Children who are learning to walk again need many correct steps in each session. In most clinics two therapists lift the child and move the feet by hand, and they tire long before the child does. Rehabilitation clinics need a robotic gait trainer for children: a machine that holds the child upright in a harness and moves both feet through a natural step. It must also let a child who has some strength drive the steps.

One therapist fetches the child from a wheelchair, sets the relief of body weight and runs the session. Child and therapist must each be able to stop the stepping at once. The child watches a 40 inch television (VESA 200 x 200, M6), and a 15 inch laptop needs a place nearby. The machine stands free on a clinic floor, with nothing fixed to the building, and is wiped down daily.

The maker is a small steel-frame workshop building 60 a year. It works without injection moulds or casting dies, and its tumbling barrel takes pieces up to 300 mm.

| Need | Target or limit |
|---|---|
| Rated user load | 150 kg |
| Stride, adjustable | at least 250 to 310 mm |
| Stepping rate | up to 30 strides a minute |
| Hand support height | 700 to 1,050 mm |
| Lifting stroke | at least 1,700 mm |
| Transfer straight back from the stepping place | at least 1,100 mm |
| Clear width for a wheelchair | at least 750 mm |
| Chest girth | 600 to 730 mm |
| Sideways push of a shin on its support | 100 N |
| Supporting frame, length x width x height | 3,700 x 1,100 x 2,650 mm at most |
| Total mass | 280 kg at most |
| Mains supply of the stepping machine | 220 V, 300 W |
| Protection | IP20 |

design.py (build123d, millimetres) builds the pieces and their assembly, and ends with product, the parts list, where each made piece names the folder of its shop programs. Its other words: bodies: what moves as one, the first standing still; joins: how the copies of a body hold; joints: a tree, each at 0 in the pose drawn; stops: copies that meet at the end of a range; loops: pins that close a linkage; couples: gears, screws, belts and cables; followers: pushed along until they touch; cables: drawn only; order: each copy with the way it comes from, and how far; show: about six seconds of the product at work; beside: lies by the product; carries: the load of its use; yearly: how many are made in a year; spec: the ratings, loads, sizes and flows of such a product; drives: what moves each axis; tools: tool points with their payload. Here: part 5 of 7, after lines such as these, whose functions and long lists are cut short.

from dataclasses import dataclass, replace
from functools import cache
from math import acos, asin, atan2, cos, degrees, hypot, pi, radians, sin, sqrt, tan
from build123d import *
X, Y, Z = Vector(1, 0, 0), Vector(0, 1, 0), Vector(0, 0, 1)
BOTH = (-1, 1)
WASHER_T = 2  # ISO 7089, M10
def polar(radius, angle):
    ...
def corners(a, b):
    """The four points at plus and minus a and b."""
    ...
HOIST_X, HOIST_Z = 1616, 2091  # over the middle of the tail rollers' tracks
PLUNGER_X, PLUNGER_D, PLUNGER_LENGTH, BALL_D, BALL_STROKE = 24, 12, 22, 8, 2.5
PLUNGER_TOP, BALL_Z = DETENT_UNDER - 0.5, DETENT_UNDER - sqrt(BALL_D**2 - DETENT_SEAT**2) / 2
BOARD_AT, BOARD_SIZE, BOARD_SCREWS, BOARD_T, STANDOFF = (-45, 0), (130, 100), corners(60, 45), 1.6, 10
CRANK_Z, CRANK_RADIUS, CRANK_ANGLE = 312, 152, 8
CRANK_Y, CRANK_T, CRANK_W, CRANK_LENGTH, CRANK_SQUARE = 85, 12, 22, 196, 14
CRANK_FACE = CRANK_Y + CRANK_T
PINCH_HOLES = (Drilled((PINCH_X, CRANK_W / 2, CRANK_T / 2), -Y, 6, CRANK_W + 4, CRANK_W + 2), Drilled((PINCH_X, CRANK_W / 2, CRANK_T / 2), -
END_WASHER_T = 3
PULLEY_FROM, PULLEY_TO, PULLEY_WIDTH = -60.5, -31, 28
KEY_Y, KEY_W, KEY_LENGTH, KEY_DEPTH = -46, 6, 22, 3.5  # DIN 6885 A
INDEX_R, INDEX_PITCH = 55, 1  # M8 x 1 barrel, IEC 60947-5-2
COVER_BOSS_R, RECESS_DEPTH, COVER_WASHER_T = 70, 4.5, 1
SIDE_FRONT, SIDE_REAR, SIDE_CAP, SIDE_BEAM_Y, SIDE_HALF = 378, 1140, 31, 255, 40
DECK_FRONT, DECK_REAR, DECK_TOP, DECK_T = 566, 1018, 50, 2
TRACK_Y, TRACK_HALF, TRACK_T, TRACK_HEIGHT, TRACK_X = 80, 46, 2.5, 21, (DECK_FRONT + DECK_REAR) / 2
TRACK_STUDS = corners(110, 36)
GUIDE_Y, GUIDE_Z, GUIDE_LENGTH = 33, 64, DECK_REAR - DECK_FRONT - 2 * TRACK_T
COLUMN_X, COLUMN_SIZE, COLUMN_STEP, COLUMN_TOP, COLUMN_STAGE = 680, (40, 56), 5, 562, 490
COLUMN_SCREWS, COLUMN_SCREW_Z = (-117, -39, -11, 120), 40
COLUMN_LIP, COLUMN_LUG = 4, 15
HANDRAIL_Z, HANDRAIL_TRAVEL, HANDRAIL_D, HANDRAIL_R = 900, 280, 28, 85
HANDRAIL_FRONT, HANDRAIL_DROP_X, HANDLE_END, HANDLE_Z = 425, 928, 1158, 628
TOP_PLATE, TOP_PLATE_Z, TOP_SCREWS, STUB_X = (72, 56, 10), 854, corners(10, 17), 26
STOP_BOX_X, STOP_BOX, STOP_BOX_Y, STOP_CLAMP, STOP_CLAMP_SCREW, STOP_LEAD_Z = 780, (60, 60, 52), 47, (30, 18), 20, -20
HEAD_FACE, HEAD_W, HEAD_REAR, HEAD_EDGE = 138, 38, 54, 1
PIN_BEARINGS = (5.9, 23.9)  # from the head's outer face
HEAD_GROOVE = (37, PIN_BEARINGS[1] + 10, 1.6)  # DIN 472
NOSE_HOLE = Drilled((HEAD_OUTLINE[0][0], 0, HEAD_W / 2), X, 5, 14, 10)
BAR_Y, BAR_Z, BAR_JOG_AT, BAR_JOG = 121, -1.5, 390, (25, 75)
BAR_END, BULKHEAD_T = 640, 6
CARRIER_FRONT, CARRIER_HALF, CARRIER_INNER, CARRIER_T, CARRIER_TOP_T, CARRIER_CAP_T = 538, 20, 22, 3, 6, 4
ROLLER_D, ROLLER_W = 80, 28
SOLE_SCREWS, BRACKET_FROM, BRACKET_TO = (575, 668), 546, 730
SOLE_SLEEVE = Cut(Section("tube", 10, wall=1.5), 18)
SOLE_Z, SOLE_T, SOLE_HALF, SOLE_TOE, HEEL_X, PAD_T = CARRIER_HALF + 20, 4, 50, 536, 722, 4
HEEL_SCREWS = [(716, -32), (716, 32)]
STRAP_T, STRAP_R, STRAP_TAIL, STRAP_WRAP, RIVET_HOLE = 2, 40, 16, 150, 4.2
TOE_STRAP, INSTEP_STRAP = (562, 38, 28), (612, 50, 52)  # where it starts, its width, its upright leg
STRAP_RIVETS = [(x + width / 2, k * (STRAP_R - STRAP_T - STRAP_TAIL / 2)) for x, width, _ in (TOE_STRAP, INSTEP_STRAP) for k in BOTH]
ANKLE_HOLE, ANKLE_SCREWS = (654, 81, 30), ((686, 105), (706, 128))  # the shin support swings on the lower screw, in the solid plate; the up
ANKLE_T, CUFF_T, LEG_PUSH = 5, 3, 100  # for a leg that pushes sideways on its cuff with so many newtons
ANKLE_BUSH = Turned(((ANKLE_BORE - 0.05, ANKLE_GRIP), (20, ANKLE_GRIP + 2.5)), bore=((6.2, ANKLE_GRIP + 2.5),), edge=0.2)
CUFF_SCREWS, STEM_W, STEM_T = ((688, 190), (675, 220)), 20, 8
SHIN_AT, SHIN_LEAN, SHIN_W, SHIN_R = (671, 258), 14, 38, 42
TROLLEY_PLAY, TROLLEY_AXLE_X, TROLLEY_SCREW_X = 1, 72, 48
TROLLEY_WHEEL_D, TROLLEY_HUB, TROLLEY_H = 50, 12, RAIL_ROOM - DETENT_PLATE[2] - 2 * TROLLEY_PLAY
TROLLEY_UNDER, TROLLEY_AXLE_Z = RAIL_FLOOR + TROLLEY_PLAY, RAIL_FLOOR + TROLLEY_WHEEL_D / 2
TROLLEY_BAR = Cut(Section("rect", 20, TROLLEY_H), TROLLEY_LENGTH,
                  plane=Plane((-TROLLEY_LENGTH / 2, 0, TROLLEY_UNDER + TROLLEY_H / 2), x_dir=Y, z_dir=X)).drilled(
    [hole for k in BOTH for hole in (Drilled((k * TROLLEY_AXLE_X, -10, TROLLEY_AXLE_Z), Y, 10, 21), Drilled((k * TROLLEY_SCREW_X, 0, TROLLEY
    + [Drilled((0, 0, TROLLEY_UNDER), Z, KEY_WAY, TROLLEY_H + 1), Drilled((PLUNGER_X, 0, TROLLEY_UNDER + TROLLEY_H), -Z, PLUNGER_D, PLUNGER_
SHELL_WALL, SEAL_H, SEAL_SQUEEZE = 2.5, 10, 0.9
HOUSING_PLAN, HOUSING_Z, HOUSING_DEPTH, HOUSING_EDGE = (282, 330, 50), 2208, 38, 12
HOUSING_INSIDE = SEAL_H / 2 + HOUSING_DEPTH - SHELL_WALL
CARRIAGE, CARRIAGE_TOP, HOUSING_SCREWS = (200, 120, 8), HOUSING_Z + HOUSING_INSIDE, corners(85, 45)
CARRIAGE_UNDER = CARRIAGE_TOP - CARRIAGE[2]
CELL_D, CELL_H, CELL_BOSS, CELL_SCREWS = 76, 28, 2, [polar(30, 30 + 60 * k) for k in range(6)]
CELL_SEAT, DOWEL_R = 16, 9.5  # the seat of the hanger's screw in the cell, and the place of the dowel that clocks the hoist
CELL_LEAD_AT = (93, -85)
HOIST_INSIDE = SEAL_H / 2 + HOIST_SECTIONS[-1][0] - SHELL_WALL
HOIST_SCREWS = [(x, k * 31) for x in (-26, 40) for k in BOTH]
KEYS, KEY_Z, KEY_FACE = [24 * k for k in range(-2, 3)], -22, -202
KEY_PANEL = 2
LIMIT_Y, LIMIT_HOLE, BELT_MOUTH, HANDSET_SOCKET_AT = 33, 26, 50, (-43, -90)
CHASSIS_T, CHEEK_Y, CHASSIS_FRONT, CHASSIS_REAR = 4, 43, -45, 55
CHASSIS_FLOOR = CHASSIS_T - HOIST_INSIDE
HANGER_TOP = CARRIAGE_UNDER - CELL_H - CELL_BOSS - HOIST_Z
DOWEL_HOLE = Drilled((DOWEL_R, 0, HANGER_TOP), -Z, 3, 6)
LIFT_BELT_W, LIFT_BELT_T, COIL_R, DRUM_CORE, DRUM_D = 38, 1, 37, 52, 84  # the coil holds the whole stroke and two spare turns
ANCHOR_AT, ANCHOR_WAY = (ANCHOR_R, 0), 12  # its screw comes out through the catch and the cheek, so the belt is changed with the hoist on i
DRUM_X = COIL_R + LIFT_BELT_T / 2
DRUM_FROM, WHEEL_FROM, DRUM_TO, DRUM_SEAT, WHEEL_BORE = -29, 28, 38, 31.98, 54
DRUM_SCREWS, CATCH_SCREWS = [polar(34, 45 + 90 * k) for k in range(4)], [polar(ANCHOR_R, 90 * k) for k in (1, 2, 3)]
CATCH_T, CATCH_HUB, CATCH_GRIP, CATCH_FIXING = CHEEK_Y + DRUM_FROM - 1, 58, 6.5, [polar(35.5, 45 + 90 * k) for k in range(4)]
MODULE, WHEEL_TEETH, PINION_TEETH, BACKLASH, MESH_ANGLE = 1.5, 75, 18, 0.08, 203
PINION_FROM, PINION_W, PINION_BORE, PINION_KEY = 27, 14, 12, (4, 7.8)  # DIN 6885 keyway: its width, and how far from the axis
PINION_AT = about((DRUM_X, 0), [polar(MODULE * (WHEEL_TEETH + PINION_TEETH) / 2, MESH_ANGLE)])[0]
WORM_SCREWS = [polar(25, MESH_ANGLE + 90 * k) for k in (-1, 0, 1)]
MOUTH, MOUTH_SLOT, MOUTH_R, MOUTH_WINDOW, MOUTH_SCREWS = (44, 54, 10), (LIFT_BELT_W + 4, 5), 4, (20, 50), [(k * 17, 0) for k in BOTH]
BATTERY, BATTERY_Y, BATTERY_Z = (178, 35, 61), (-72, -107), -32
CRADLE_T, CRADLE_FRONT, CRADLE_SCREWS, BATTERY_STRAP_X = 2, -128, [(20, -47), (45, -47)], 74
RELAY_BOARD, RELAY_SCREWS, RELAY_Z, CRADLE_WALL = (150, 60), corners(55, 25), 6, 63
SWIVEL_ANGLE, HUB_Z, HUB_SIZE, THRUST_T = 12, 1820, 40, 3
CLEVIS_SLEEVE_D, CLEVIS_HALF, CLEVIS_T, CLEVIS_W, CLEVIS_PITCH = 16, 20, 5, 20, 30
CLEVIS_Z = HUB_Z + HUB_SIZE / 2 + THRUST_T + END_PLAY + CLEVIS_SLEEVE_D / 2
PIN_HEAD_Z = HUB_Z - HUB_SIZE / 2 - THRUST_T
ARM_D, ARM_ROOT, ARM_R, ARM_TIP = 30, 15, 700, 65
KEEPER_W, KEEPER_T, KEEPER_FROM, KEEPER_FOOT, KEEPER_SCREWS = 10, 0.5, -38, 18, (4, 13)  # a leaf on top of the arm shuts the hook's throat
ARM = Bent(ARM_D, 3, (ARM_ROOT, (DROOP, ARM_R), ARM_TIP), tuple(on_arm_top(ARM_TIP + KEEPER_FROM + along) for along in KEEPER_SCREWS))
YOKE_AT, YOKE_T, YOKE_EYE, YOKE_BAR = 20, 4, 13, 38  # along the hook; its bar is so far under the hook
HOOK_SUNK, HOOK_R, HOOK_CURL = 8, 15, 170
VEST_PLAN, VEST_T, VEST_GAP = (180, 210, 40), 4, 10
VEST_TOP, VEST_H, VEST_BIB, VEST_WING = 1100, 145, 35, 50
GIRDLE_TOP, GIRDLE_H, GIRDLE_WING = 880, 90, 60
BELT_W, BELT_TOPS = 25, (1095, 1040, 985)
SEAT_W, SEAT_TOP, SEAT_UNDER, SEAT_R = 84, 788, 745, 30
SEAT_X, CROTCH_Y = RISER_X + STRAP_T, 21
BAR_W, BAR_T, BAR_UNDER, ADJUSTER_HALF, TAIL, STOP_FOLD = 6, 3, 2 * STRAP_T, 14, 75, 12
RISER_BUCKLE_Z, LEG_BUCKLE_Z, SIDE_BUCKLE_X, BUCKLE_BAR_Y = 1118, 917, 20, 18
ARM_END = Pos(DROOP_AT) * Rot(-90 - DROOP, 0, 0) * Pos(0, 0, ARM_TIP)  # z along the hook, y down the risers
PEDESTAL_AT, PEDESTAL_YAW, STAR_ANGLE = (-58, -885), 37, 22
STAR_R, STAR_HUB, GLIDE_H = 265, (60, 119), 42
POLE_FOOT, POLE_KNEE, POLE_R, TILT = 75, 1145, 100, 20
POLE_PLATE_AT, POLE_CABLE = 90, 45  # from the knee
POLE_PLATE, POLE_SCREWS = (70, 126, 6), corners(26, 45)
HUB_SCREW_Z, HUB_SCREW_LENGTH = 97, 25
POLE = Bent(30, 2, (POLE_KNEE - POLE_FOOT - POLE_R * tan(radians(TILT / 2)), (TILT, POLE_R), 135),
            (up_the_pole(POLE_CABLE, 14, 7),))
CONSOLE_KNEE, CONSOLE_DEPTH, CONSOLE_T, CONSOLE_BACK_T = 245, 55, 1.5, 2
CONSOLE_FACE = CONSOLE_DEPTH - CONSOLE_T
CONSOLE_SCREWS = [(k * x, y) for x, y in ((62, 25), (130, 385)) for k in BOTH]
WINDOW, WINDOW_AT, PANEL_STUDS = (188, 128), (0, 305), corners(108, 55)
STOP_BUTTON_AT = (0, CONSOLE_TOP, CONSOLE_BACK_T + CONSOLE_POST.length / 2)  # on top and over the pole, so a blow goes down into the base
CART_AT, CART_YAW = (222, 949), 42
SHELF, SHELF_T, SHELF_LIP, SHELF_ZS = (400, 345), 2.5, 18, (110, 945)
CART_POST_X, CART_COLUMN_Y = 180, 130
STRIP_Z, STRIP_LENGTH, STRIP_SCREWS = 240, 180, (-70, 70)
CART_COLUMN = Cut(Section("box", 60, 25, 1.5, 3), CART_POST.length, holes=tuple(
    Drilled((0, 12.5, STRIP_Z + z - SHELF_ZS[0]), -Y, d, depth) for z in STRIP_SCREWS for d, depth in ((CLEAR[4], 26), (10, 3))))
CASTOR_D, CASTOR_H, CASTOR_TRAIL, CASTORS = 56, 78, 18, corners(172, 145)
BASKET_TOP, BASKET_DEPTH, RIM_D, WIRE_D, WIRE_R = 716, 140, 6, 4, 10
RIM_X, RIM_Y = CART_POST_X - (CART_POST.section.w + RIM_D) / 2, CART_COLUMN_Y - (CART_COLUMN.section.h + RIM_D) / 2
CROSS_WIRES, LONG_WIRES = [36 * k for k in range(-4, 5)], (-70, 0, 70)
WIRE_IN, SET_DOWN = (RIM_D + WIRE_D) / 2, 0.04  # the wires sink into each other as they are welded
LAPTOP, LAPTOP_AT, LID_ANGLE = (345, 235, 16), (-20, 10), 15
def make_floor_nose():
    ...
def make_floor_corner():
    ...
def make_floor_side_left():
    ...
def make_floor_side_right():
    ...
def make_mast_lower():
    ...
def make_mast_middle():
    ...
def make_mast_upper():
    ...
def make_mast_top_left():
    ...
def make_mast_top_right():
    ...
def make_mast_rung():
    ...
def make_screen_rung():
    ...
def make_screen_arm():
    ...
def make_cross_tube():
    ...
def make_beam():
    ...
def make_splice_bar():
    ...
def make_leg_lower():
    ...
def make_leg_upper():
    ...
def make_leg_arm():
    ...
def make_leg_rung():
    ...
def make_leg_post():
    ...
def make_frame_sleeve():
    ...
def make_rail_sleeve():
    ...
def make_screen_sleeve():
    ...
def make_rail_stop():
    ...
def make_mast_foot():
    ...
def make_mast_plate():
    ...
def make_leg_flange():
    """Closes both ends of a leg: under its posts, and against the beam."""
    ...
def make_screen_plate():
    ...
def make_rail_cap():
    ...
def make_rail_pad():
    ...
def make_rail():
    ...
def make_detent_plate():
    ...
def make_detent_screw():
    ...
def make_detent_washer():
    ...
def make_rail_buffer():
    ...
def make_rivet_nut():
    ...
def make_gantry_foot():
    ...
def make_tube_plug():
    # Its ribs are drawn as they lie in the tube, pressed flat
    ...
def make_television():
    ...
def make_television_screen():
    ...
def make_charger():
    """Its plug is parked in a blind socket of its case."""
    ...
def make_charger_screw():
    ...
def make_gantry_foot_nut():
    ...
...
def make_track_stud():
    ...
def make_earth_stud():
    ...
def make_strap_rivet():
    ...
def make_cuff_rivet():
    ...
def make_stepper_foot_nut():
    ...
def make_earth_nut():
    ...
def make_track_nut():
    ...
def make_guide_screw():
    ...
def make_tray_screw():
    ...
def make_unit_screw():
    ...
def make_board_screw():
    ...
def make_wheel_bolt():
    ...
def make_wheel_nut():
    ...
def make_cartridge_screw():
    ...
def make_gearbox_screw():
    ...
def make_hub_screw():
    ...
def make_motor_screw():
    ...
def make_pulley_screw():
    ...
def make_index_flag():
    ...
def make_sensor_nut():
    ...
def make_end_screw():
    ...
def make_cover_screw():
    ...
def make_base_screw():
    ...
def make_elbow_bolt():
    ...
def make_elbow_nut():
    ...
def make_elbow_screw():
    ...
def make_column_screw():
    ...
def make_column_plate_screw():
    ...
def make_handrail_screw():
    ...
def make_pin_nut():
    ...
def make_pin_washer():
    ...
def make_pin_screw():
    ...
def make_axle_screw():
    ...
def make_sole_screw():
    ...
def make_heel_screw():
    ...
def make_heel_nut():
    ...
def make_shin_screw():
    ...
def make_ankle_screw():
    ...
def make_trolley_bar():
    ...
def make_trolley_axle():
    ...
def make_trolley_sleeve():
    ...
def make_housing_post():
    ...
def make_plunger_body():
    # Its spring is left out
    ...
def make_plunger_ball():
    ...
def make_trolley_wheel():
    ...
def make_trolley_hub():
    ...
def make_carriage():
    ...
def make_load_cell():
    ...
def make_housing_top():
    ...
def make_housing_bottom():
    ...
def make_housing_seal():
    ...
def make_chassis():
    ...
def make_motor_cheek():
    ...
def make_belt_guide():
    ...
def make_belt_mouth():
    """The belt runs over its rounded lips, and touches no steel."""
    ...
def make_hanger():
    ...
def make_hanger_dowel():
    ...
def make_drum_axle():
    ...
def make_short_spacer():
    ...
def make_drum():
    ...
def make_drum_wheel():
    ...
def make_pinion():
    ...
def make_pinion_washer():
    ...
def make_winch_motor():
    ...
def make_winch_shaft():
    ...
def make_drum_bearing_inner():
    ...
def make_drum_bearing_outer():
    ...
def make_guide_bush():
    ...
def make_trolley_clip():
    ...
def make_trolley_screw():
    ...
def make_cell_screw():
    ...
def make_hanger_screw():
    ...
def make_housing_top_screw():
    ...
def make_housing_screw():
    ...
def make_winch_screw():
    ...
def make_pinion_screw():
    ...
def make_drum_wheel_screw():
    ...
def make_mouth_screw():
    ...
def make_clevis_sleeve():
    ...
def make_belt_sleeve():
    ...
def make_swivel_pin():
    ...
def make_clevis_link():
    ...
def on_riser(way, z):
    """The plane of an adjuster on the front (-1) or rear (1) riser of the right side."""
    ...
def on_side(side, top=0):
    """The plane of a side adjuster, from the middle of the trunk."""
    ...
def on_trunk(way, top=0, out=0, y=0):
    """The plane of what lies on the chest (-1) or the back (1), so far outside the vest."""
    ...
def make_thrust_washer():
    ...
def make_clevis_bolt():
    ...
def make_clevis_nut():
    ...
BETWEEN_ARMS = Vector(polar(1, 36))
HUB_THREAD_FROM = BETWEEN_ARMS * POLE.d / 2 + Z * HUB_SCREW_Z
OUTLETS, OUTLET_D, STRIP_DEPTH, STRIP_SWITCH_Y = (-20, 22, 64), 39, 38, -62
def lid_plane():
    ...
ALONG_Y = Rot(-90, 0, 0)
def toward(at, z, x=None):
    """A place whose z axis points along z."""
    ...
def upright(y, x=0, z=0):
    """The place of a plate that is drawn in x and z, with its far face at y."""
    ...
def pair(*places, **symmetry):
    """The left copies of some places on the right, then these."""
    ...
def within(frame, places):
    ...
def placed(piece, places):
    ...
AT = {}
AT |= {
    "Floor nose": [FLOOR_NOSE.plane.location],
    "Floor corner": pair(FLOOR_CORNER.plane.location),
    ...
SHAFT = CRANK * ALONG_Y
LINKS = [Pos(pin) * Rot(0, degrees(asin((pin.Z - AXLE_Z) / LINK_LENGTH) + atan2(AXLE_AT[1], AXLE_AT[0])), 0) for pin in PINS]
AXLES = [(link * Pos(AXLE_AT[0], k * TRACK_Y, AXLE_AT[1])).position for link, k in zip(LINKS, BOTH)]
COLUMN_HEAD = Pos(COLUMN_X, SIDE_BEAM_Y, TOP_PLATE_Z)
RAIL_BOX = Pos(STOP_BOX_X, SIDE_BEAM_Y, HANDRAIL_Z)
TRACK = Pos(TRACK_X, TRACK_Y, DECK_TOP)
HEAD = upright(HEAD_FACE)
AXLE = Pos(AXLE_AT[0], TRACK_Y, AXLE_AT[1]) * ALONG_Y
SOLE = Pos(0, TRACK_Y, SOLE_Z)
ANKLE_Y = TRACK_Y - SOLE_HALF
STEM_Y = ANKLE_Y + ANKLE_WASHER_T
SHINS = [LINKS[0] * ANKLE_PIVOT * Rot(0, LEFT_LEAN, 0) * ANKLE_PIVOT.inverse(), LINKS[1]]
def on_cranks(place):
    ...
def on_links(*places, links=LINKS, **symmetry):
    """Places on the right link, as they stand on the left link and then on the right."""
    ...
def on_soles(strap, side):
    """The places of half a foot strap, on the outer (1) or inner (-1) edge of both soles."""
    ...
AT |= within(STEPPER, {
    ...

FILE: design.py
    "Track nut": pair(*[TRACK * toward((x, y, -DECK_T), -Z) for x, y in TRACK_STUDS]),
    "Guide bar": pair(*[toward((DECK_FRONT + TRACK_T, TRACK_Y + k * GUIDE_Y, GUIDE_Z), X, Y) for k in BOTH]),
    "Guide screw, thread lock": pair(*[toward((x, TRACK_Y + k * GUIDE_Y, GUIDE_Z), way) for x, way in ((DECK_FRONT, -X), (DECK_REAR, X)) for k in BOTH]),
    "Column outer": pair(Pos(COLUMN_X, SIDE_BEAM_Y, 0)),
    "Column middle": pair(Pos(COLUMN_X, SIDE_BEAM_Y, COLUMN_TOP + COLUMN_LIP + HANDRAIL_TRAVEL / 2)),
    "Column inner": pair(COLUMN_HEAD),
    "Column screw, thread lock": pair(*[toward((COLUMN_X + x, SIDE_BEAM_Y + SIDE_HALF, COLUMN_SCREW_Z), Y) for x in COLUMN_SCREWS]),
    "Column plate": pair(COLUMN_HEAD),
    "Column plate screw, thread lock": pair(*[COLUMN_HEAD * Pos(x, y, TOP_PLATE[2]) for x, y in TOP_SCREWS]),
    "Handrail": [toward((HANDLE_END, -SIDE_BEAM_Y, HANDLE_Z), Y, -X)],
    "Handrail stub": pair(*[COLUMN_HEAD * Pos(k * STUB_X, 0, TOP_PLATE[2]) for k in BOTH]),
    "Handrail screw, thread lock": pair(*[COLUMN_HEAD * toward((k * STUB_X, 0, 0), -Z) for k in BOTH]),
    "Stop box": [RAIL_BOX],
    "Stop box clamp": [RAIL_BOX],
    "Stop box button": [RAIL_BOX * Pos(0, STOP_BOX_Y, STOP_BOX[2] / 2)],
    "Stop box screw": [RAIL_BOX * upright(-STOP_CLAMP[1], x, z) for x, z in STOP_CLAMP_HOLES],
    "Handle plug": pair(toward((HANDLE_END, SIDE_BEAM_Y, HANDLE_Z), X)),
})
AT |= {
    "Crankshaft": [SHAFT],
    "Pulley key": [SHAFT * toward((11 - KEY_DEPTH, 0, KEY_Y), X, Z)],
    "Large pulley": [SHAFT * Pos(0, 0, PULLEY_FROM)],
    "Taper bush": [SHAFT * Pos(0, 0, PULLEY_FROM)],
    "Index flag, thread lock": [SHAFT * Pos(-INDEX_R, 0, PULLEY_FROM + 23)],
    "Pulley circlip": [SHAFT * Pos(0, 0, PULLEY_FROM - 1.2)],
    "Crank": on_cranks(upright(CRANK_FACE)),
    "Pinch screw, thread lock": on_cranks(upright(CRANK_FACE) * toward(PINCH_HOLES[0].at, Y)),
    "End washer": on_cranks(toward((0, CRANK_FACE, 0), Y)),
    "End screw, thread lock": on_cranks(toward((0, CRANK_FACE + END_WASHER_T, 0), Y)),
    "Crank pin": on_cranks(Pos(CRANK_RADIUS, 0, 0) * HEAD),
    "Pin nut": on_cranks(upright(CRANK_Y, CRANK_RADIUS)),
    "Pin washer": on_links(HEAD * toward(Z * PIN_BEARINGS[0], -Z)),
    "Pin screw": on_links(HEAD * toward(Z * (PIN_BEARINGS[0] - WASHER_T), -Z)),
    "Pin bearing inner": on_links(*[HEAD * Pos(0, 0, z) for z in PIN_BEARINGS]),
    "Pin bearing outer": on_links(*[HEAD * Pos(0, 0, z) for z in PIN_BEARINGS]),
    "Pin spacer": on_links(HEAD * Pos(0, 0, PIN_BEARINGS[0] + 10)),
    "Head circlip": on_links(HEAD * Pos(0, 0, HEAD_GROOVE[1] + 0.05)),
    "Link head": on_links(HEAD),
    "Nose screw, thread lock": on_links(HEAD * toward(NOSE_HOLE.at, -X)),
    "Link bar": on_links(toward((HEAD_REAR, BAR_Y, BAR_Z), -Z, X), flip="z"),
    "Carrier cap": on_links(toward((CARRIER_FRONT, TRACK_Y, 0), X, Y), flip="x"),
    "Carrier bulkhead": on_links(toward((BAR_END, TRACK_Y, BAR_Z), X, Y)),
    "Carrier side": on_links(upright(TRACK_Y - CARRIER_INNER), upright(TRACK_Y + CARRIER_INNER + CARRIER_T), through=CARRIER_T),
    "Carrier top": [link * toward((CARRIER_FRONT + CARRIER_CAP_T, k * TRACK_Y + CARRIER_INNER, CARRIER_HALF - CARRIER_TOP_T), Z, -Y) for link, k in zip(LINKS, BOTH)],
    "Carrier bottom": [link * toward((CARRIER_FRONT + CARRIER_CAP_T, k * TRACK_Y + CARRIER_INNER, -CARRIER_HALF), Z, -Y) for link, k in zip(LINKS, BOTH)],
    "Roller": on_links(AXLE),
    "Roller core": on_links(AXLE),
    "Roller bearing inner": on_links(*[AXLE * Pos(0, 0, z) for z in (-ROLLER_W / 2, ROLLER_W / 2 - 8)]),
    "Roller bearing outer": on_links(*[AXLE * Pos(0, 0, z) for z in (-ROLLER_W / 2, ROLLER_W / 2 - 8)]),
    "Roller axle": on_links(AXLE * Pos(0, 0, -CARRIER_INNER)),
    "Roller sleeve": on_links(*[AXLE * toward(Z * k * ROLLER_W / 2, Z * k) for k in BOTH]),
    "Axle screw, thread lock": on_links(*[AXLE * toward(Z * k * (CARRIER_INNER + CARRIER_T), Z * k) for k in BOTH]),
    "Tail shoe": [Pos(axle) for axle in AXLES],
    "Foot bracket": on_links(toward((BRACKET_FROM, TRACK_Y, (CARRIER_HALF + SOLE_Z) / 2), X, Y), flip="x"),
    "Sole sleeve": on_links(*[SOLE * Pos(x, 0, -SOLE_SLEEVE.length) for x in SOLE_SCREWS]),
    "Sole": on_links(SOLE),
    "Sole screw, thread lock": on_links(*[SOLE * Pos(x, 0, SOLE_T) for x in SOLE_SCREWS]),
    "Sole pad": on_links(SOLE * Pos(0, 0, SOLE_T)),
    "Heel cup": on_links(Pos(0, TRACK_Y, 0)),
    "Heel screw": on_links(*[SOLE * Pos(x, y, SOLE_T + PAD_T) for x, y in HEEL_SCREWS]),
    "Heel nut": on_links(*[SOLE * toward((x, y, 0), -Z) for x, y in HEEL_SCREWS]),
    "Toe strap": on_soles(TOE_STRAP, 1),
    "Toe tab": on_soles(TOE_STRAP, -1),
    "Instep strap": on_soles(INSTEP_STRAP, 1),
    "Instep tab": on_soles(INSTEP_STRAP, -1),
    "Strap rivet": on_links(*[SOLE * Pos(x, y, SOLE_T) for x, y in STRAP_RIVETS]),
    "Cuff rivet": on_links(upright(STEM_Y + STRAP_T, *SHIN_AT) * Rot(180, 0, 0), links=SHINS),
    "Ankle plate": on_links(upright(ANKLE_Y), through=ANKLE_T),
    "Shin stem": on_links(upright(STEM_Y + STEM_T), links=SHINS, through=STEM_T),
    "Shin cuff": on_links(upright(STEM_Y), links=SHINS, through=CUFF_T),
    "Shin screw, thread lock": on_links(*[upright(STEM_Y - CUFF_T, x, z) for x, z in CUFF_SCREWS], links=SHINS),
    "Ankle washer": on_links(*[upright(STEM_Y, x, z) for x, z in ANKLE_SCREWS], links=SHINS),
    "Ankle bush": on_links(*[upright(STEM_Y, x, z) for x, z in ANKLE_SCREWS], links=SHINS),
    "Ankle screw, thread lock": on_links(*[upright(STEM_Y - ANKLE_BUSH.end, x, z) for x, z in ANKLE_SCREWS], links=SHINS),
    "Shin strap": [link * Pos(SHIN_AT[0], k * STEM_Y, SHIN_AT[1]) * Rot(0, -SHIN_LEAN, 0) * toward((0, 0, 0), Y * k, Z) * Pos(-SHIN_W / 2, -12, 0) for link, k in zip(SHINS, BOTH)],
}

TROLLEY, HOIST = Pos(HOIST_X, 0, 0), Pos(HOIST_X, 0, HOIST_Z)
FLIP = Rot(0, 180, 0)
WHEEL_SEATS = [toward((x, k * TROLLEY_BAR.section.w / 2, TROLLEY_AXLE_Z), Y * k) for x, k in corners(TROLLEY_AXLE_X, 1)]
CELL = Pos(0, 0, CARRIAGE_UNDER) * FLIP
WINDING = Pos(DRUM_X, 0, 0) * Rot(0, -MESH_ANGLE, 0) * ALONG_Y
WORM = upright(CHEEK_Y + CHASSIS_T, *PINION_AT)
PINION = upright(PINION_FROM + PINION_W, *PINION_AT) * Rot(0, 0, MESH_ANGLE + 180 / PINION_TEETH)
RELAYS = upright(CRADLE_FRONT + CRADLE_T - STANDOFF, 0, RELAY_Z)
SHELL_SEATS = [side * Pos(k * x, y, HOIST_INSIDE + SHELL_WALL) for side, k in ((Pos(), 1), (FLIP, -1)) for x, y in HOIST_SCREWS]
SPREADER = TROLLEY * Rot(0, 0, SWIVEL_ANGLE)
CLEVIS_BOLTS = (CLEVIS_Z, CLEVIS_Z + CLEVIS_PITCH)
HANDSET = ARM_END * Pos(0, 0, -54)
KEEPER = ARM_END * toward((-KEEPER_W / 2, -ARM_D / 2, KEEPER_FROM), -Y, X)


def on_arms(*places):
    return [Rot(0, 0, angle) * place for angle in (180, 0) for place in places]


AT |= within(TROLLEY, {
    "Trolley bar": [TROLLEY_BAR.plane.location],
    "Trolley axle": [Pos(k * TROLLEY_AXLE_X, 0, TROLLEY_AXLE_Z) * ALONG_Y for k in BOTH],
    "Plunger body": [Pos(PLUNGER_X, 0, PLUNGER_TOP)],
    "Plunger ball": [Pos(PLUNGER_X, 0, BALL_Z)],
    "Trolley wheel": WHEEL_SEATS,
    "Trolley hub": WHEEL_SEATS,
    "Trolley clip": [seat * Pos(0, 0, TROLLEY_HUB + 0.05) for seat in WHEEL_SEATS],
    "Trolley sleeve": [Pos(k * TROLLEY_SCREW_X, 0, CARRIAGE_TOP) for k in BOTH],
    "Guide bush": [Pos(k * TROLLEY_SCREW_X, 0, CARRIAGE_TOP + SHELL_WALL + 0.5) for k in BOTH],
    "Trolley screw, thread lock": [Pos(k * TROLLEY_SCREW_X, 0, CARRIAGE_UNDER) * FLIP for k in BOTH],
    "Carriage": [Pos(0, 0, CARRIAGE_UNDER)],
    "Load cell": [CELL],
    "Hanger screw, thread lock": [Pos(0, 0, CARRIAGE_UNDER - CELL_SEAT)],
    "Cell screw, thread lock": [CELL * Pos(x, y, CELL_H) for x, y in CELL_SCREWS],
    "Housing post": [Pos(x, y, HOUSING_Z - HOUSING_INSIDE) for x, y in HOUSING_SCREWS],
    "Housing top": [Pos(0, 0, HOUSING_Z + SEAL_H / 2)],
    "Housing bottom": [Pos(0, 0, HOUSING_Z - SEAL_H / 2) * FLIP],
    "Housing seal": [Pos(0, 0, HOUSING_Z)],
    "Housing top screw": [Pos(x, y, CARRIAGE_TOP + SHELL_WALL) for x, y in HOUSING_SCREWS],
    "Housing screw": [Pos(x, y, HOUSING_Z - HOUSING_INSIDE - SHELL_WALL) * FLIP for x, y in HOUSING_SCREWS],
    "Swivel pin": [Pos(0, 0, PIN_HEAD_Z)],
    "Thrust washer": [Pos(0, 0, z) for z in (PIN_HEAD_Z, HUB_Z + HUB_SIZE / 2)],
    "Clevis link": [upright(y, 0, CLEVIS_Z) for y in (-CLEVIS_HALF, CLEVIS_HALF + CLEVIS_T)],
    "Clevis sleeve": pair(upright(CLEVIS_HALF, 0, CLEVIS_Z)),
    "Belt sleeve": [upright(CLEVIS_HALF, 0, CLEVIS_BOLTS[1])],
    "Clevis bolt": [upright(-CLEVIS_HALF - CLEVIS_T, 0, z) for z in CLEVIS_BOLTS],
    "Clevis nut": [toward((0, CLEVIS_HALF + CLEVIS_T, z), Y, X) for z in CLEVIS_BOLTS],
})
AT |= within(HOIST, {
    "Chassis": [Pos()],
    "Motor cheek": [upright(CHEEK_Y + CHASSIS_T)],
    "Belt guide": [Pos(0, 0, -HOIST_INSIDE)],
    "Belt mouth": [Pos(0, 0, CHASSIS_FLOOR)],
    "Mouth screw": [Pos(x, y, -HOIST_INSIDE) * FLIP for x, y in MOUTH_SCREWS],
    "Hanger": [Pos()],
    "Hanger dowel": [Pos(DOWEL_R, 0, HANGER_TOP - DOWEL_HOLE.depth)],
    "Winch motor": [WORM],
    "Winch shaft": [WORM * Rot(0, 0, MESH_ANGLE + 180 / PINION_TEETH)],
    "Winch screw, thread lock": [WORM * Pos(x, y, CHASSIS_T) for x, y in WORM_SCREWS],
    "Pinion": [PINION],
    "Pinion washer": [PINION * Pos(0, 0, PINION_W)],
    "Pinion screw, thread lock": [PINION * Pos(0, 0, PINION_W + 2)],
    "Drum": [WINDING],
    "Drum wheel": [WINDING * Pos(0, 0, WHEEL_FROM)],
    "Drum wheel screw, thread lock": [WINDING * Pos(x, y, DRUM_TO) for x, y in DRUM_SCREWS],
    "Drum bearing inner": [WINDING * Pos(0, 0, z) for z in (DRUM_FROM, DRUM_TO - 9)],
    "Drum bearing outer": [WINDING * Pos(0, 0, z) for z in (DRUM_FROM, DRUM_TO - 9)],
    "Drum axle": [WINDING],
    "Short spacer": [WINDING * Pos(0, 0, DRUM_TO)],
    "Drum axle screw, thread lock": pair(toward((DRUM_X, CHEEK_Y + CHASSIS_T, 0), Y)),
    "Anchor screw, thread lock": [WINDING * toward((*ANCHOR_AT, DRUM_FROM), -Z)],
    "Belt coil": [WINDING * Pos(0, 0, -LIFT_BELT_W / 2)],
    "Catch ring": [Pos(DRUM_X, -CHEEK_Y, 0) * ALONG_Y],
    "Catch hub": [WINDING * Pos(0, 0, DRUM_FROM - CATCH_T)],
    "Catch hub screw, thread lock": [WINDING * toward((x, y, DRUM_FROM - CATCH_GRIP), -Z) for x, y in CATCH_SCREWS],
    "Catch ring screw, thread lock": [upright(-CHEEK_Y - CHASSIS_T, DRUM_X + x, z) for x, z in CATCH_FIXING],
    "Battery cradle": [Pos()],
    "Cradle screw, thread lock": [upright(-CHEEK_Y - CHASSIS_T - CRADLE_T, x, z) for x, z in CRADLE_SCREWS],
    "Battery": [Pos(0, y, BATTERY_Z) for y in BATTERY_Y],
    "Battery strap": [Pos(k * BATTERY_STRAP_X, 0, 0) for k in BOTH],
    "Relay standoff": [RELAYS * Pos(x, y, -STANDOFF) for x, y in RELAY_SCREWS],
    "Hoist board": [RELAYS],
    "Relay screw": [RELAYS * Pos(x, y, BOARD_T) for x, y in RELAY_SCREWS],
    "Hoist top": [Pos(0, 0, SEAL_H / 2)],
    "Hoist bottom": [Pos(0, 0, -SEAL_H / 2) * FLIP],
    "Hoist seal": [Pos()],
    "Shell washer": SHELL_SEATS,
    "Shell screw": [seat * Pos(0, 0, COVER_WASHER_T) for seat in SHELL_SEATS],
    "Keypad": [Pos()],
    "Keypad top": [Pos()],
    "Hoist key": [upright(KEY_FACE, x, KEY_Z) for x in KEYS[:-2]],
    "Lowering key": [upright(KEY_FACE, KEYS[-2], KEY_Z)],
    "Hoist stop key": [upright(KEY_FACE, KEYS[-1], KEY_Z)],
    "Key ring": [toward((x, KEY_FACE + KEY_PANEL, KEY_Z), Y) for x in KEYS],
    "Limit switch": pair(Pos(0, LIMIT_Y, -HOIST_INSIDE), flip="x"),
    "Limit nut": pair(toward((0, LIMIT_Y, -HOIST_INSIDE), -Z, X)),
    "Cell grommet": [Pos(*CELL_LEAD_AT, HOIST_INSIDE - 2)],
    "Socket gasket": [Pos(*HANDSET_SOCKET_AT, -HOIST_INSIDE - SHELL_WALL) * FLIP],
    "Handset socket": [Pos(*HANDSET_SOCKET_AT, -HOIST_INSIDE - SHELL_WALL - 0.85 * COVER_WASHER_T) * FLIP],
    "Socket ring": [Pos(*HANDSET_SOCKET_AT, -HOIST_INSIDE)],
})
AT |= within(SPREADER, {
    "Spreader hub": [Pos(0, 0, HUB_Z - HUB_SIZE / 2)],
    "Spreader arm": on_arms(toward((0, HUB_SIZE / 2, HUB_Z), -X, Y)),
    "Arm cap": on_arms(ARM_END),
    "Hook": on_arms(ARM_END * toward(Z * -HOOK_SUNK, X, Z)),
    "Hook keeper": on_arms(KEEPER),
    "Keeper screw, thread lock": on_arms(*[KEEPER * Pos(KEEPER_W / 2, y, KEEPER_T) for y in KEEPER_SCREWS]),
    "Yoke": on_arms(ARM_END * Pos(0, 0, YOKE_AT)),
    "Riser left": on_arms(Pos()),
    "Riser right": on_arms(Pos()),
    "Riser buckle": on_arms(*[on_riser(way, RISER_BUCKLE_Z).location for way in BOTH]),
    "Leg strap": on_arms(Pos()),
    "Leg buckle": on_arms(*[on_riser(way, LEG_BUCKLE_Z).location for way in BOTH]),
    "Vest": [on_trunk(1, VEST_TOP).location],
    "Vest front left": [on_trunk(-1, VEST_TOP, y=-VEST_GAP).location],
    "Vest front right": [on_trunk(-1, VEST_TOP, y=VEST_GAP).location],
    "Girdle": [on_trunk(1, GIRDLE_TOP, STRAP_T).location],
    "Girdle front": [on_trunk(-1, GIRDLE_TOP, STRAP_T).location],
    "Back belt": [on_trunk(1, top, STRAP_T).location for top in BELT_TOPS],
    "Harness belt": [on_trunk(-1, top - BELT_W / 2, STRAP_T).location * Rot(0, 0, angle) * Pos(-BELT_W / 2, BUCKLE_BAR_Y - BAR_W / 2 - STRAP_T, 0) for angle in (180, 0) for top in BELT_TOPS],
    "Side buckle": [on_side(side, top).location for side in BOTH for top in BELT_TOPS],
    "Belt buckle": [toward((-VEST_PLAN[0] / 2, 0, top - BELT_W / 2), -X, Z) for top in BELT_TOPS],
    "Seat strap": [toward((-SEAT_X, SEAT_W / 2, SEAT_TOP), X, -Y)],
    "Handset": [HANDSET],
    "Handset stop": [HANDSET * toward((ARM.d / 2 + 20, 29, 0), X)],
})

POLE_BEHIND = POLE.d / 2 + POLE_PLATE[2]
PEDESTAL = Pos(*PEDESTAL_AT, 0) * Rot(0, 0, PEDESTAL_YAW)
STAR = Pos(*PEDESTAL_AT, 0) * Rot(0, 0, STAR_ANGLE)
CONSOLE = PEDESTAL * Pos(0, 0, POLE_KNEE) * Rot(90 - TILT, 0, 0) * Pos(0, -CONSOLE_KNEE, POLE_BEHIND)
SCREEN = CONSOLE * Pos(*WINDOW_AT, CONSOLE_FACE)
ON_PEDESTAL = {
    "Star base": [STAR],
    "Glide": [STAR * Pos(*polar(STAR_R, 72 * k), 0) for k in range(5)],
    "Pole": [PEDESTAL * toward(Z * POLE_FOOT, -X, Z)],
    "Pole plug": [CONSOLE * toward((0, CONSOLE_KNEE + POLE_R * tan(radians(TILT / 2)) + POLE.moves[-1], -POLE_BEHIND), Y)],
    "Console back": [CONSOLE],
    "Pole plate": [CONSOLE * Pos(0, CONSOLE_KNEE + POLE_PLATE_AT, -POLE_PLATE[2])],
    "Pole screw, thread lock": [CONSOLE * Pos(x, CONSOLE_KNEE + POLE_PLATE_AT + y, CONSOLE_BACK_T) for x, y in POLE_SCREWS],
    "Star screw, thread lock": [STAR * toward(HUB_THREAD_FROM + BETWEEN_ARMS * HUB_SCREW_LENGTH, BETWEEN_ARMS)],
    "Console grommet": [CONSOLE * Pos(0, CONSOLE_KNEE + POLE_CABLE, 0)],
    "Stop button": [CONSOLE * toward(STOP_BUTTON_AT, Y)],
    "Stop button ring": [CONSOLE * toward(Vector(STOP_BUTTON_AT) - Y * CONSOLE_T, -Y)],
    "Console face": [CONSOLE * Pos(0, 0, CONSOLE_FACE)],
    "Console side": [CONSOLE * Pos(0, 0, CONSOLE_FACE) * FLIP, CONSOLE * Pos(0, 0, CONSOLE_BACK_T)],
    "Console post": [CONSOLE * Pos(x, y, CONSOLE_BACK_T) for x, y in CONSOLE_SCREWS],
    "Console screw": [CONSOLE * Pos(x, y, 0) * FLIP for x, y in CONSOLE_SCREWS],
    "Panel computer": [SCREEN],
    "Touch screen": [SCREEN],
    "Panel stud": [SCREEN * Pos(x, y, CONSOLE_T) * FLIP for x, y in PANEL_STUDS],
    "Panel nut": [SCREEN * Pos(x, y, -2) * FLIP for x, y in PANEL_STUDS],
}
CART = Pos(*CART_AT, 0) * Rot(0, 0, CART_YAW)
STRIP = upright(CART_COLUMN_Y - CART_COLUMN.section.h / 2, 0, STRIP_Z)
DESK = Pos(*LAPTOP_AT, SHELF_ZS[1])
WIRE_TOP = BASKET_TOP + RIM_D / 2
ON_CART = within(CART, {
    "Shelf": [Pos(0, 0, z) for z in SHELF_ZS],
    "Cart post": [Pos(k * CART_POST_X, 0, SHELF_ZS[0]) for k in BOTH],
    "Cart column": [Pos(0, CART_COLUMN_Y, SHELF_ZS[0])],
    "Castor stub": [Pos(x, y, CASTOR_H) for x, y in CASTORS],
    "Castor fork": [Pos(x, y, 0) for x, y in CASTORS],
    "Castor wheel": [Pos(x + CASTOR_TRAIL, y, CASTOR_D / 2) * ALONG_Y for x, y in CASTORS],
    "Shelf corner": [Pos(i * SHELF[0] / 2, k * SHELF[1] / 2, SHELF_ZS[1]) * Rot(0, 0, degrees(atan2(k, i)) - 45) for i, k in corners(1, 1)],
    "Basket rim": [toward((k * RIM_X, 0, BASKET_TOP), Z, Y * k) for k in BOTH],
    "Cross wire": [toward((x, WIRE_IN - RIM_Y, WIRE_TOP), X, -Z) for x in CROSS_WIRES],
    "Long wire": [toward((WIRE_IN - RIM_X, y, WIRE_TOP), -Y, -Z) for y in LONG_WIRES],
    "Socket strip": [STRIP],
    "Strip switch": [STRIP * Pos(0, STRIP_SWITCH_Y, STRIP_DEPTH - 10)],
    "Strip screw": [STRIP * Pos(0, y, -CART_COLUMN.section.wall) * FLIP for y in STRIP_SCREWS],
    "Mains plug": [STRIP * Pos(0, OUTLETS[0], STRIP_DEPTH - 17)],
    "Laptop": [DESK],
    "Laptop screen": [DESK * lid_plane().location * Pos(0, LAPTOP[1] / 2 + 8, 0)],
})
AT |= ON_PEDESTAL | ON_CART

if __name__ == "__main__":
    assembly = Compound(children=[
        *placed(make_floor_nose(), AT["Floor nose"]),  # Floor nose
        *placed(make_floor_corner(), AT["Floor corner"]),  # Floor corner
        *placed(make_floor_side_left(), AT["Floor side left"]),  # Floor side left
        *placed(make_floor_side_right(), AT["Floor side right"]),  # Floor side right
        *placed(make_rivet_nut(), AT["Rivet nut"]),  # Rivet nut
        *placed(make_gantry_foot(), AT["Gantry foot"]),  # Gantry foot
        *placed(make_gantry_foot_nut(), AT["Gantry foot nut"]),  # Gantry foot nut
        *placed(make_tube_plug(), AT["Tube plug"]),  # Tube plug
        *placed(make_frame_sleeve(), AT["Frame sleeve"]),  # Frame sleeve
        *placed(make_mast_foot(), AT["Mast foot"]),  # Mast foot
        *placed(make_mast_lower(), AT["Mast lower"]),  # Mast lower
        *placed(make_mast_middle(), AT["Mast middle"]),  # Mast middle
        *placed(make_mast_upper(), AT["Mast upper"]),  # Mast upper
        *placed(make_mast_top_left(), AT["Mast top left"]),  # Mast top left
        *placed(make_mast_top_right(), AT["Mast top right"]),  # Mast top right
        *placed(make_mast_rung(), AT["Mast rung"]),  # Mast rung
        *placed(make_mast_plate(), AT["Mast plate"]),  # Mast plate
        *placed(make_mast_bolt(), AT["Mast bolt"]),  # Mast bolt
        *placed(make_mast_nut(), AT["Mast nut"]),  # Mast nut
        *placed(make_screen_rung(), AT["Screen rung"]),  # Screen rung
        *placed(make_screen_sleeve(), AT["Screen sleeve"]),  # Screen sleeve
        *placed(make_screen_arm(), AT["Screen arm"]),  # Screen arm
        *placed(make_screen_arm_screw(), AT["Screen arm screw, thread lock"]),  # Screen arm screw, thread lock
        *placed(make_screen_plate(), AT["Screen plate"]),  # Screen plate
        *placed(make_television(), AT["Television"]),  # Television
        *placed(make_television_screen(), AT["Television screen"]),  # Television screen
        *placed(make_television_screw(), AT["Television screw"]),  # Television screw
        *placed(make_charger(), AT["Charger"]),  # Charger
        *placed(make_charger_screw(), AT["Charger screw"]),  # Charger screw
        *placed(make_beam(), AT["Beam"]),  # Beam
        *placed(make_cross_tube(), AT["Cross tube"]),  # Cross tube
        *placed(make_splice_bar(), AT["Splice bar"]),  # Splice bar
        *placed(make_splice_screw(), AT["Splice screw, thread lock"]),  # Splice screw, thread lock
        *placed(make_leg_lower(), AT["Leg lower"]),  # Leg lower
        *placed(make_leg_upper(), AT["Leg upper"]),  # Leg upper
        *placed(make_leg_arm(), AT["Leg arm"]),  # Leg arm
        *placed(make_leg_rung(), AT["Leg rung"]),  # Leg rung
        *placed(make_leg_post(), AT["Leg post"]),  # Leg post
        *placed(make_leg_flange(), AT["Leg flange"]),  # Leg flange
        *placed(make_leg_bolt(), AT["Leg bolt"]),  # Leg bolt
        *placed(make_leg_nut(), AT["Leg nut"]),  # Leg nut
        *placed(make_leg_foot_bolt(), AT["Leg foot bolt"]),  # Leg foot bolt
        *placed(make_leg_foot_nut(), AT["Leg foot nut"]),  # Leg foot nut
        *placed(make_flange_bolt(), AT["Flange bolt"]),  # Flange bolt
        *placed(make_flange_nut(), AT["Flange nut"]),  # Flange nut
        *placed(make_rail(), AT["Rail"]),  # Rail
        *placed(make_rail_bolt(), AT["Rail bolt, thread lock"]),  # Rail bolt, thread lock
        *placed(make_rail_washer(), AT["Rail washer"]),  # Rail washer
        *placed(make_rail_pad(), AT["Rail pad"]),  # Rail pad
        *placed(make_rail_sleeve(), AT["Rail sleeve"]),  # Rail sleeve
        *placed(make_rail_nut(), AT["Rail nut"]),  # Rail nut
        *placed(make_rail_stop(), AT["Rail stop"]),  # Rail stop
        *placed(make_rail_buffer(), AT["Rail buffer"]),  # Rail buffer
        *placed(make_detent_plate(), AT["Detent plate"]),  # Detent plate
        *placed(make_detent_washer(), AT["Detent washer"]),  # Detent washer
        *placed(make_detent_screw(), AT["Detent screw, thread lock"]),  # Detent screw, thread lock
        *placed(make_rail_cap(), AT["Rail cap"]),  # Rail cap
        *placed(make_rail_cap_screw(), AT["Rail cap screw"]),  # Rail cap screw
        *placed(make_stop_screw(), AT["Stop screw, thread lock"]),  # Stop screw, thread lock
        *placed(make_drive_base(), AT["Drive base"]),  # Drive base
        *placed(make_base_front(), AT["Base front"]),  # Base front
        *placed(make_base_rear(), AT["Base rear"]),  # Base rear
        *placed(make_carry_rod(), AT["Carry rod"]),  # Carry rod
        *placed(make_outrigger(), AT["Outrigger"]),  # Outrigger
        *placed(make_outrigger_cap(), AT["Outrigger cap"]),  # Outrigger cap
        *placed(make_foot_stub(), AT["Foot stub"]),  # Foot stub
        *placed(make_wheel_tab(), AT["Wheel tab"]),  # Wheel tab
        *placed(make_transport_wheel(), AT["Transport wheel"]),  # Transport wheel
        *placed(make_wheel_sleeve(), AT["Wheel sleeve"]),  # Wheel sleeve
        *placed(make_wheel_bolt(), AT["Wheel bolt"]),  # Wheel bolt
        *placed(make_wheel_nut(), AT["Wheel nut"]),  # Wheel nut
        *placed(make_stepper_foot(), AT["Stepper foot"]),  # Stepper foot
        *placed(make_stepper_foot_nut(), AT["Stepper foot nut"]),  # Stepper foot nut
        *placed(make_tower(), AT["Tower"]),  # Tower
        *placed(make_tower_rib(), AT["Tower rib"]),  # Tower rib
        *placed(make_tower_brace(), AT["Tower brace"]),  # Tower brace
        *placed(make_cover_post(), AT["Cover post"]),  # Cover post
        *placed(make_cartridge(), AT["Cartridge"]),  # Cartridge
        *placed(make_cartridge_screw(), AT["Cartridge screw, thread lock"]),  # Cartridge screw, thread lock
        *placed(make_cartridge_circlip(), AT["Cartridge circlip"]),  # Cartridge circlip
        *placed(make_shaft_bearing_inner(), AT["Shaft bearing inner"]),  # Shaft bearing inner
        *placed(make_shaft_bearing_outer(), AT["Shaft bearing outer"]),  # Shaft bearing outer
        *placed(make_gearbox_case(), AT["Gearbox case"]),  # Gearbox case
        *placed(make_gearbox_output(), AT["Gearbox output"]),  # Gearbox output
        *placed(make_gearbox_input(), AT["Gearbox input"]),  # Gearbox input
        *placed(make_gearbox_screw(), AT["Gearbox screw, thread lock"]),  # Gearbox screw, thread lock
        *placed(make_motor_stator(), AT["Motor stator"]),  # Motor stator
        *placed(make_motor_brake(), AT["Motor brake"]),  # Motor brake
        *placed(make_motor_encoder(), AT["Motor encoder"]),  # Motor encoder
        *placed(make_motor_rotor(), AT["Motor rotor"]),  # Motor rotor
        *placed(make_hub_screw(), AT["Hub screw, thread lock"]),  # Hub screw, thread lock
        *placed(make_motor_screw(), AT["Motor screw, thread lock"]),  # Motor screw, thread lock
        *placed(make_small_pulley(), AT["Small pulley"]),  # Small pulley
        *placed(make_pulley_washer(), AT["Pulley washer"]),  # Pulley washer
        *placed(make_pulley_screw(), AT["Pulley screw, thread lock"]),  # Pulley screw, thread lock
        *placed(make_timing_belt(), AT["Timing belt"]),  # Timing belt
        *placed(make_index_sensor(), AT["Index sensor"]),  # Index sensor
        *placed(make_sensor_nut(), AT["Sensor nut"]),  # Sensor nut
        *placed(make_cover_left(), AT["Cover left"]),  # Cover left
        *placed(make_cover_right(), AT["Cover right"]),  # Cover right
        *placed(make_cover_seal(), AT["Cover seal"]),  # Cover seal
        *placed(make_board_dam(), AT["Board dam"]),  # Board dam
        *placed(make_drive_dam(), AT["Drive dam"]),  # Drive dam
        *placed(make_cover_washer(), AT["Cover washer"]),  # Cover washer
        *placed(make_cover_screw(), AT["Cover screw"]),  # Cover screw
        *placed(make_base_screw(), AT["Base screw"]),  # Base screw
        *placed(make_mains_inlet(), AT["Mains inlet"]),  # Mains inlet
        *placed(make_earth_stud(), AT["Earth stud"]),  # Earth stud
        *placed(make_earth_lug(), AT["Earth lug"]),  # Earth lug
        *placed(make_earth_nut(), AT["Earth nut"]),  # Earth nut
        *placed(make_cable_gland(), AT["Cable gland"]),  # Cable gland
        *placed(make_gland_nut(), AT["Gland nut"]),  # Gland nut
        *placed(make_electronics_tray(), AT["Electronics tray"]),  # Electronics tray
        *placed(make_tray_nut(), AT["Tray nut"]),  # Tray nut
        *placed(make_tray_screw(), AT["Tray screw"]),  # Tray screw
        *placed(make_power_supply(), AT["Power supply"]),  # Power supply
        *placed(make_servo_drive(), AT["Servo drive"]),  # Servo drive
        *placed(make_braking_resistor(), AT["Braking resistor"]),  # Braking resistor
        *placed(make_unit_screw(), AT["Unit screw"]),  # Unit screw
        *placed(make_board_standoff(), AT["Board standoff"]),  # Board standoff
        *placed(make_control_board(), AT["Control board"]),  # Control board
        *placed(make_board_screw(), AT["Board screw"]),  # Board screw
        *placed(make_elbow(), AT["Elbow"]),  # Elbow
        *placed(make_elbow_flange(), AT["Elbow flange"]),  # Elbow flange
        *placed(make_elbow_saddle(), AT["Elbow saddle"]),  # Elbow saddle
        *placed(make_cable_bush(), AT["Cable bush"]),  # Cable bush
        *placed(make_elbow_bolt(), AT["Elbow bolt"]),  # Elbow bolt
        *placed(make_elbow_nut(), AT["Elbow nut"]),  # Elbow nut
        *placed(make_elbow_screw(), AT["Elbow screw, thread lock"]),  # Elbow screw, thread lock
        *placed(make_side_beam_left(), AT["Side beam left"]),  # Side beam left
        *placed(make_side_beam_right(), AT["Side beam right"]),  # Side beam right
        *placed(make_side_beam_plate(), AT["Side beam plate"]),  # Side beam plate
        *placed(make_side_beam_cap(), AT["Side beam cap"]),  # Side beam cap
        *placed(make_foot_bridge(), AT["Foot bridge"]),  # Foot bridge
        *placed(make_deck_cross_tube(), AT["Deck cross tube"]),  # Deck cross tube
        *placed(make_deck_sleeper(), AT["Deck sleeper"]),  # Deck sleeper
        *placed(make_deck(), AT["Deck"]),  # Deck
        *placed(make_track(), AT["Track"]),  # Track
        *placed(make_track_stud(), AT["Track stud"]),  # Track stud
        *placed(make_track_nut(), AT["Track nut"]),  # Track nut
        *placed(make_guide_bar(), AT["Guide bar"]),  # Guide bar
        *placed(make_guide_screw(), AT["Guide screw, thread lock"]),  # Guide screw, thread lock
        *placed(make_column_outer(), AT["Column outer"]),  # Column outer
        *placed(make_column_middle(), AT["Column middle"]),  # Column middle
        *placed(make_column_inner(), AT["Column inner"]),  # Column inner
        *placed(make_column_screw(), AT["Column screw, thread lock"]),  # Column screw, thread lock
        *placed(make_column_plate(), AT["Column plate"]),  # Column plate
        *placed(make_column_plate_screw(), AT["Column plate screw, thread lock"]),  # Column plate screw, thread lock
        *placed(make_handrail(), AT["Handrail"]),  # Handrail
        *placed(make_handrail_stub(), AT["Handrail stub"]),  # Handrail stub
        *placed(make_handrail_screw(), AT["Handrail screw, thread lock"]),  # Handrail screw, thread lock
        *placed(make_handle_plug(), AT["Handle plug"]),  # Handle plug
        *placed(make_stop_box(), AT["Stop box"]),  # Stop box
        *placed(make_stop_box_clamp(), AT["Stop box clamp"]),  # Stop box clamp
        *placed(make_stop_box_button(), AT["Stop box button"]),  # Stop box button
        *placed(make_stop_box_screw(), AT["Stop box screw"]),  # Stop box screw
        *placed(make_crankshaft(), AT["Crankshaft"]),  # Crankshaft
        *placed(make_pulley_key(), AT["Pulley key"]),  # Pulley key
        *placed(make_large_pulley(), AT["Large pulley"]),  # Large pulley
        *placed(make_taper_bush(), AT["Taper bush"]),  # Taper bush
        *placed(make_index_flag(), AT["Index flag, thread lock"]),  # Index flag, thread lock
        *placed(make_pulley_circlip(), AT["Pulley circlip"]),  # Pulley circlip
        *placed(make_crank(), AT["Crank"]),  # Crank
        *placed(make_pinch_screw(), AT["Pinch screw, thread lock"]),  # Pinch screw, thread lock
        *placed(make_end_washer(), AT["End washer"]),  # End washer
        *placed(make_end_screw(), AT["End screw, thread lock"]),  # End screw, thread lock
        *placed(make_crank_pin(), AT["Crank pin"]),  # Crank pin
        *placed(make_pin_nut(), AT["Pin nut"]),  # Pin nut
        *placed(make_pin_washer(), AT["Pin washer"]),  # Pin washer
        *placed(make_pin_screw(), AT["Pin screw"]),  # Pin screw
        *placed(make_pin_bearing_inner(), AT["Pin bearing inner"]),  # Pin bearing inner
        *placed(make_pin_bearing_outer(), AT["Pin bearing outer"]),  # Pin bearing outer
        *placed(make_pin_spacer(), AT["Pin spacer"]),  # Pin spacer
        *placed(make_head_circlip(), AT["Head circlip"]),  # Head circlip
        *placed(make_link_head(), AT["Link head"]),  # Link head
        *placed(make_nose_screw(), AT["Nose screw, thread lock"]),  # Nose screw, thread lock
        *placed(make_link_bar(), AT["Link bar"]),  # Link bar
        *placed(make_carrier_cap(), AT["Carrier cap"]),  # Carrier cap
        *placed(make_carrier_bulkhead(), AT["Carrier bulkhead"]),  # Carrier bulkhead
        *placed(make_carrier_side(), AT["Carrier side"]),  # Carrier side
        *placed(make_carrier_top(), AT["Carrier top"]),  # Carrier top
        *placed(make_carrier_bottom(), AT["Carrier bottom"]),  # Carrier bottom
        *placed(make_roller(), AT["Roller"]),  # Roller
        *placed(make_roller_core(), AT["Roller core"]),  # Roller core
        *placed(make_roller_bearing_inner(), AT["Roller bearing inner"]),  # Roller bearing inner
        *placed(make_roller_bearing_outer(), AT["Roller bearing outer"]),  # Roller bearing outer
        *placed(make_roller_axle(), AT["Roller axle"]),  # Roller axle
        *placed(make_roller_sleeve(), AT["Roller sleeve"]),  # Roller sleeve
        *placed(make_axle_screw(), AT["Axle screw, thread lock"]),  # Axle screw, thread lock
        *placed(make_tail_shoe(), AT["Tail shoe"]),  # Tail shoe
        *placed(make_foot_bracket(), AT["Foot bracket"]),  # Foot bracket
        *placed(make_sole_sleeve(), AT["Sole sleeve"]),  # Sole sleeve
        *placed(make_sole(), AT["Sole"]),  # Sole
        *placed(make_sole_screw(), AT["Sole screw, thread lock"]),  # Sole screw, thread lock
        *placed(make_sole_pad(), AT["Sole pad"]),  # Sole pad
        *placed(make_heel_cup(), AT["Heel cup"]),  # Heel cup
        *placed(make_heel_screw(), AT["Heel screw"]),  # Heel screw
        *placed(make_heel_nut(), AT["Heel nut"]),  # Heel nut
        *placed(make_toe_strap(), AT["Toe strap"]),  # Toe strap
        *placed(make_toe_tab(), AT["Toe tab"]),  # Toe tab
        *placed(make_instep_strap(), AT["Instep strap"]),  # Instep strap
        *placed(make_instep_tab(), AT["Instep tab"]),  # Instep tab
        *placed(make_strap_rivet(), AT["Strap rivet"]),  # Strap rivet
        *placed(make_cuff_rivet(), AT["Cuff rivet"]),  # Cuff rivet
        *placed(make_ankle_plate(), AT["Ankle plate"]),  # Ankle plate
        *placed(make_ankle_bush(), AT["Ankle bush"]),  # Ankle bush
        *placed(make_ankle_washer(), AT["Ankle washer"]),  # Ankle washer
        *placed(make_ankle_screw(), AT["Ankle screw, thread lock"]),  # Ankle screw, thread lock
        *placed(make_shin_stem(), AT["Shin stem"]),  # Shin stem
        *placed(make_shin_cuff(), AT["Shin cuff"]),  # Shin cuff
        *placed(make_shin_screw(), AT["Shin screw, thread lock"]),  # Shin screw, thread lock
        *placed(make_shin_strap(), AT["Shin strap"]),  # Shin strap
        *placed(make_trolley_bar(), AT["Trolley bar"]),  # Trolley bar
        *placed(make_trolley_axle(), AT["Trolley axle"]),  # Trolley axle
        *placed(make_plunger_body(), AT["Plunger body"]),  # Plunger body
        *placed(make_plunger_ball(), AT["Plunger ball"]),  # Plunger ball
        *placed(make_trolley_wheel(), AT["Trolley wheel"]),  # Trolley wheel
        *placed(make_trolley_hub(), AT["Trolley hub"]),  # Trolley hub
        *placed(make_trolley_clip(), AT["Trolley clip"]),  # Trolley clip
        *placed(make_trolley_sleeve(), AT["Trolley sleeve"]),  # Trolley sleeve
        *placed(make_guide_bush(), AT["Guide bush"]),  # Guide bush
        *placed(make_trolley_screw(), AT["Trolley screw, thread lock"]),  # Trolley screw, thread lock
        *placed(make_carriage(), AT["Carriage"]),  # Carriage
        *placed(make_load_cell(), AT["Load cell"]),  # Load cell
        *placed(make_hanger_screw(), AT["Hanger screw, thread lock"]),  # Hanger screw, thread lock
        *placed(make_cell_screw(), AT["Cell screw, thread lock"]),  # Cell screw, thread lock
        *placed(make_housing_post(), AT["Housing post"]),  # Housing post
        *placed(make_housing_top(), AT["Housing top"]),  # Housing top
        *placed(make_housing_bottom(), AT["Housing bottom"]),  # Housing bottom
        *placed(make_housing_seal(), AT["Housing seal"]),  # Housing seal
        *placed(make_housing_top_screw(), AT["Housing top screw"]),  # Housing top screw
        *placed(make_housing_screw(), AT["Housing screw"]),  # Housing screw
        *placed(make_swivel_pin(), AT["Swivel pin"]),  # Swivel pin
        *placed(make_thrust_washer(), AT["Thrust washer"]),  # Thrust washer
        *placed(make_clevis_link(), AT["Clevis link"]),  # Clevis link
        *placed(make_clevis_sleeve(), AT["Clevis sleeve"]),  # Clevis sleeve
        *placed(make_belt_sleeve(), AT["Belt sleeve"]),  # Belt sleeve
        *placed(make_clevis_bolt(), AT["Clevis bolt"]),  # Clevis bolt
        *placed(make_clevis_nut(), AT["Clevis nut"]),  # Clevis nut
        *placed(make_chassis(), AT["Chassis"]),  # Chassis
        *placed(make_motor_cheek(), AT["Motor cheek"]),  # Motor cheek
        *placed(make_belt_guide(), AT["Belt guide"]),  # Belt guide
        *placed(make_belt_mouth(), AT["Belt mouth"]),  # Belt mouth
        *placed(make_mouth_screw(), AT["Mouth screw"]),  # Mouth screw
        *placed(make_hanger(), AT["Hanger"]),  # Hanger
        *placed(make_hanger_dowel(), AT["Hanger dowel"]),  # Hanger dowel
        *placed(make_winch_motor(), AT["Winch motor"]),  # Winch motor
        *placed(make_winch_shaft(), AT["Winch shaft"]),  # Winch shaft
        *placed(make_winch_screw(), AT["Winch screw, thread lock"]),  # Winch screw, thread lock
        *placed(make_pinion(), AT["Pinion"]),  # Pinion
        *placed(make_pinion_washer(), AT["Pinion washer"]),  # Pinion washer
        *placed(make_pinion_screw(), AT["Pinion screw, thread lock"]),  # Pinion screw, thread lock
        *placed(make_drum(), AT["Drum"]),  # Drum
        *placed(make_drum_wheel(), AT["Drum wheel"]),  # Drum wheel
        *placed(make_drum_wheel_screw(), AT["Drum wheel screw, thread lock"]),  # Drum wheel screw, thread lock
        *placed(make_drum_bearing_inner(), AT["Drum bearing inner"]),  # Drum bearing inner
        *placed(make_drum_bearing_outer(), AT["Drum bearing outer"]),  # Drum bearing outer
        *placed(make_drum_axle(), AT["Drum axle"]),  # Drum axle
        *placed(make_short_spacer(), AT["Short spacer"]),  # Short spacer
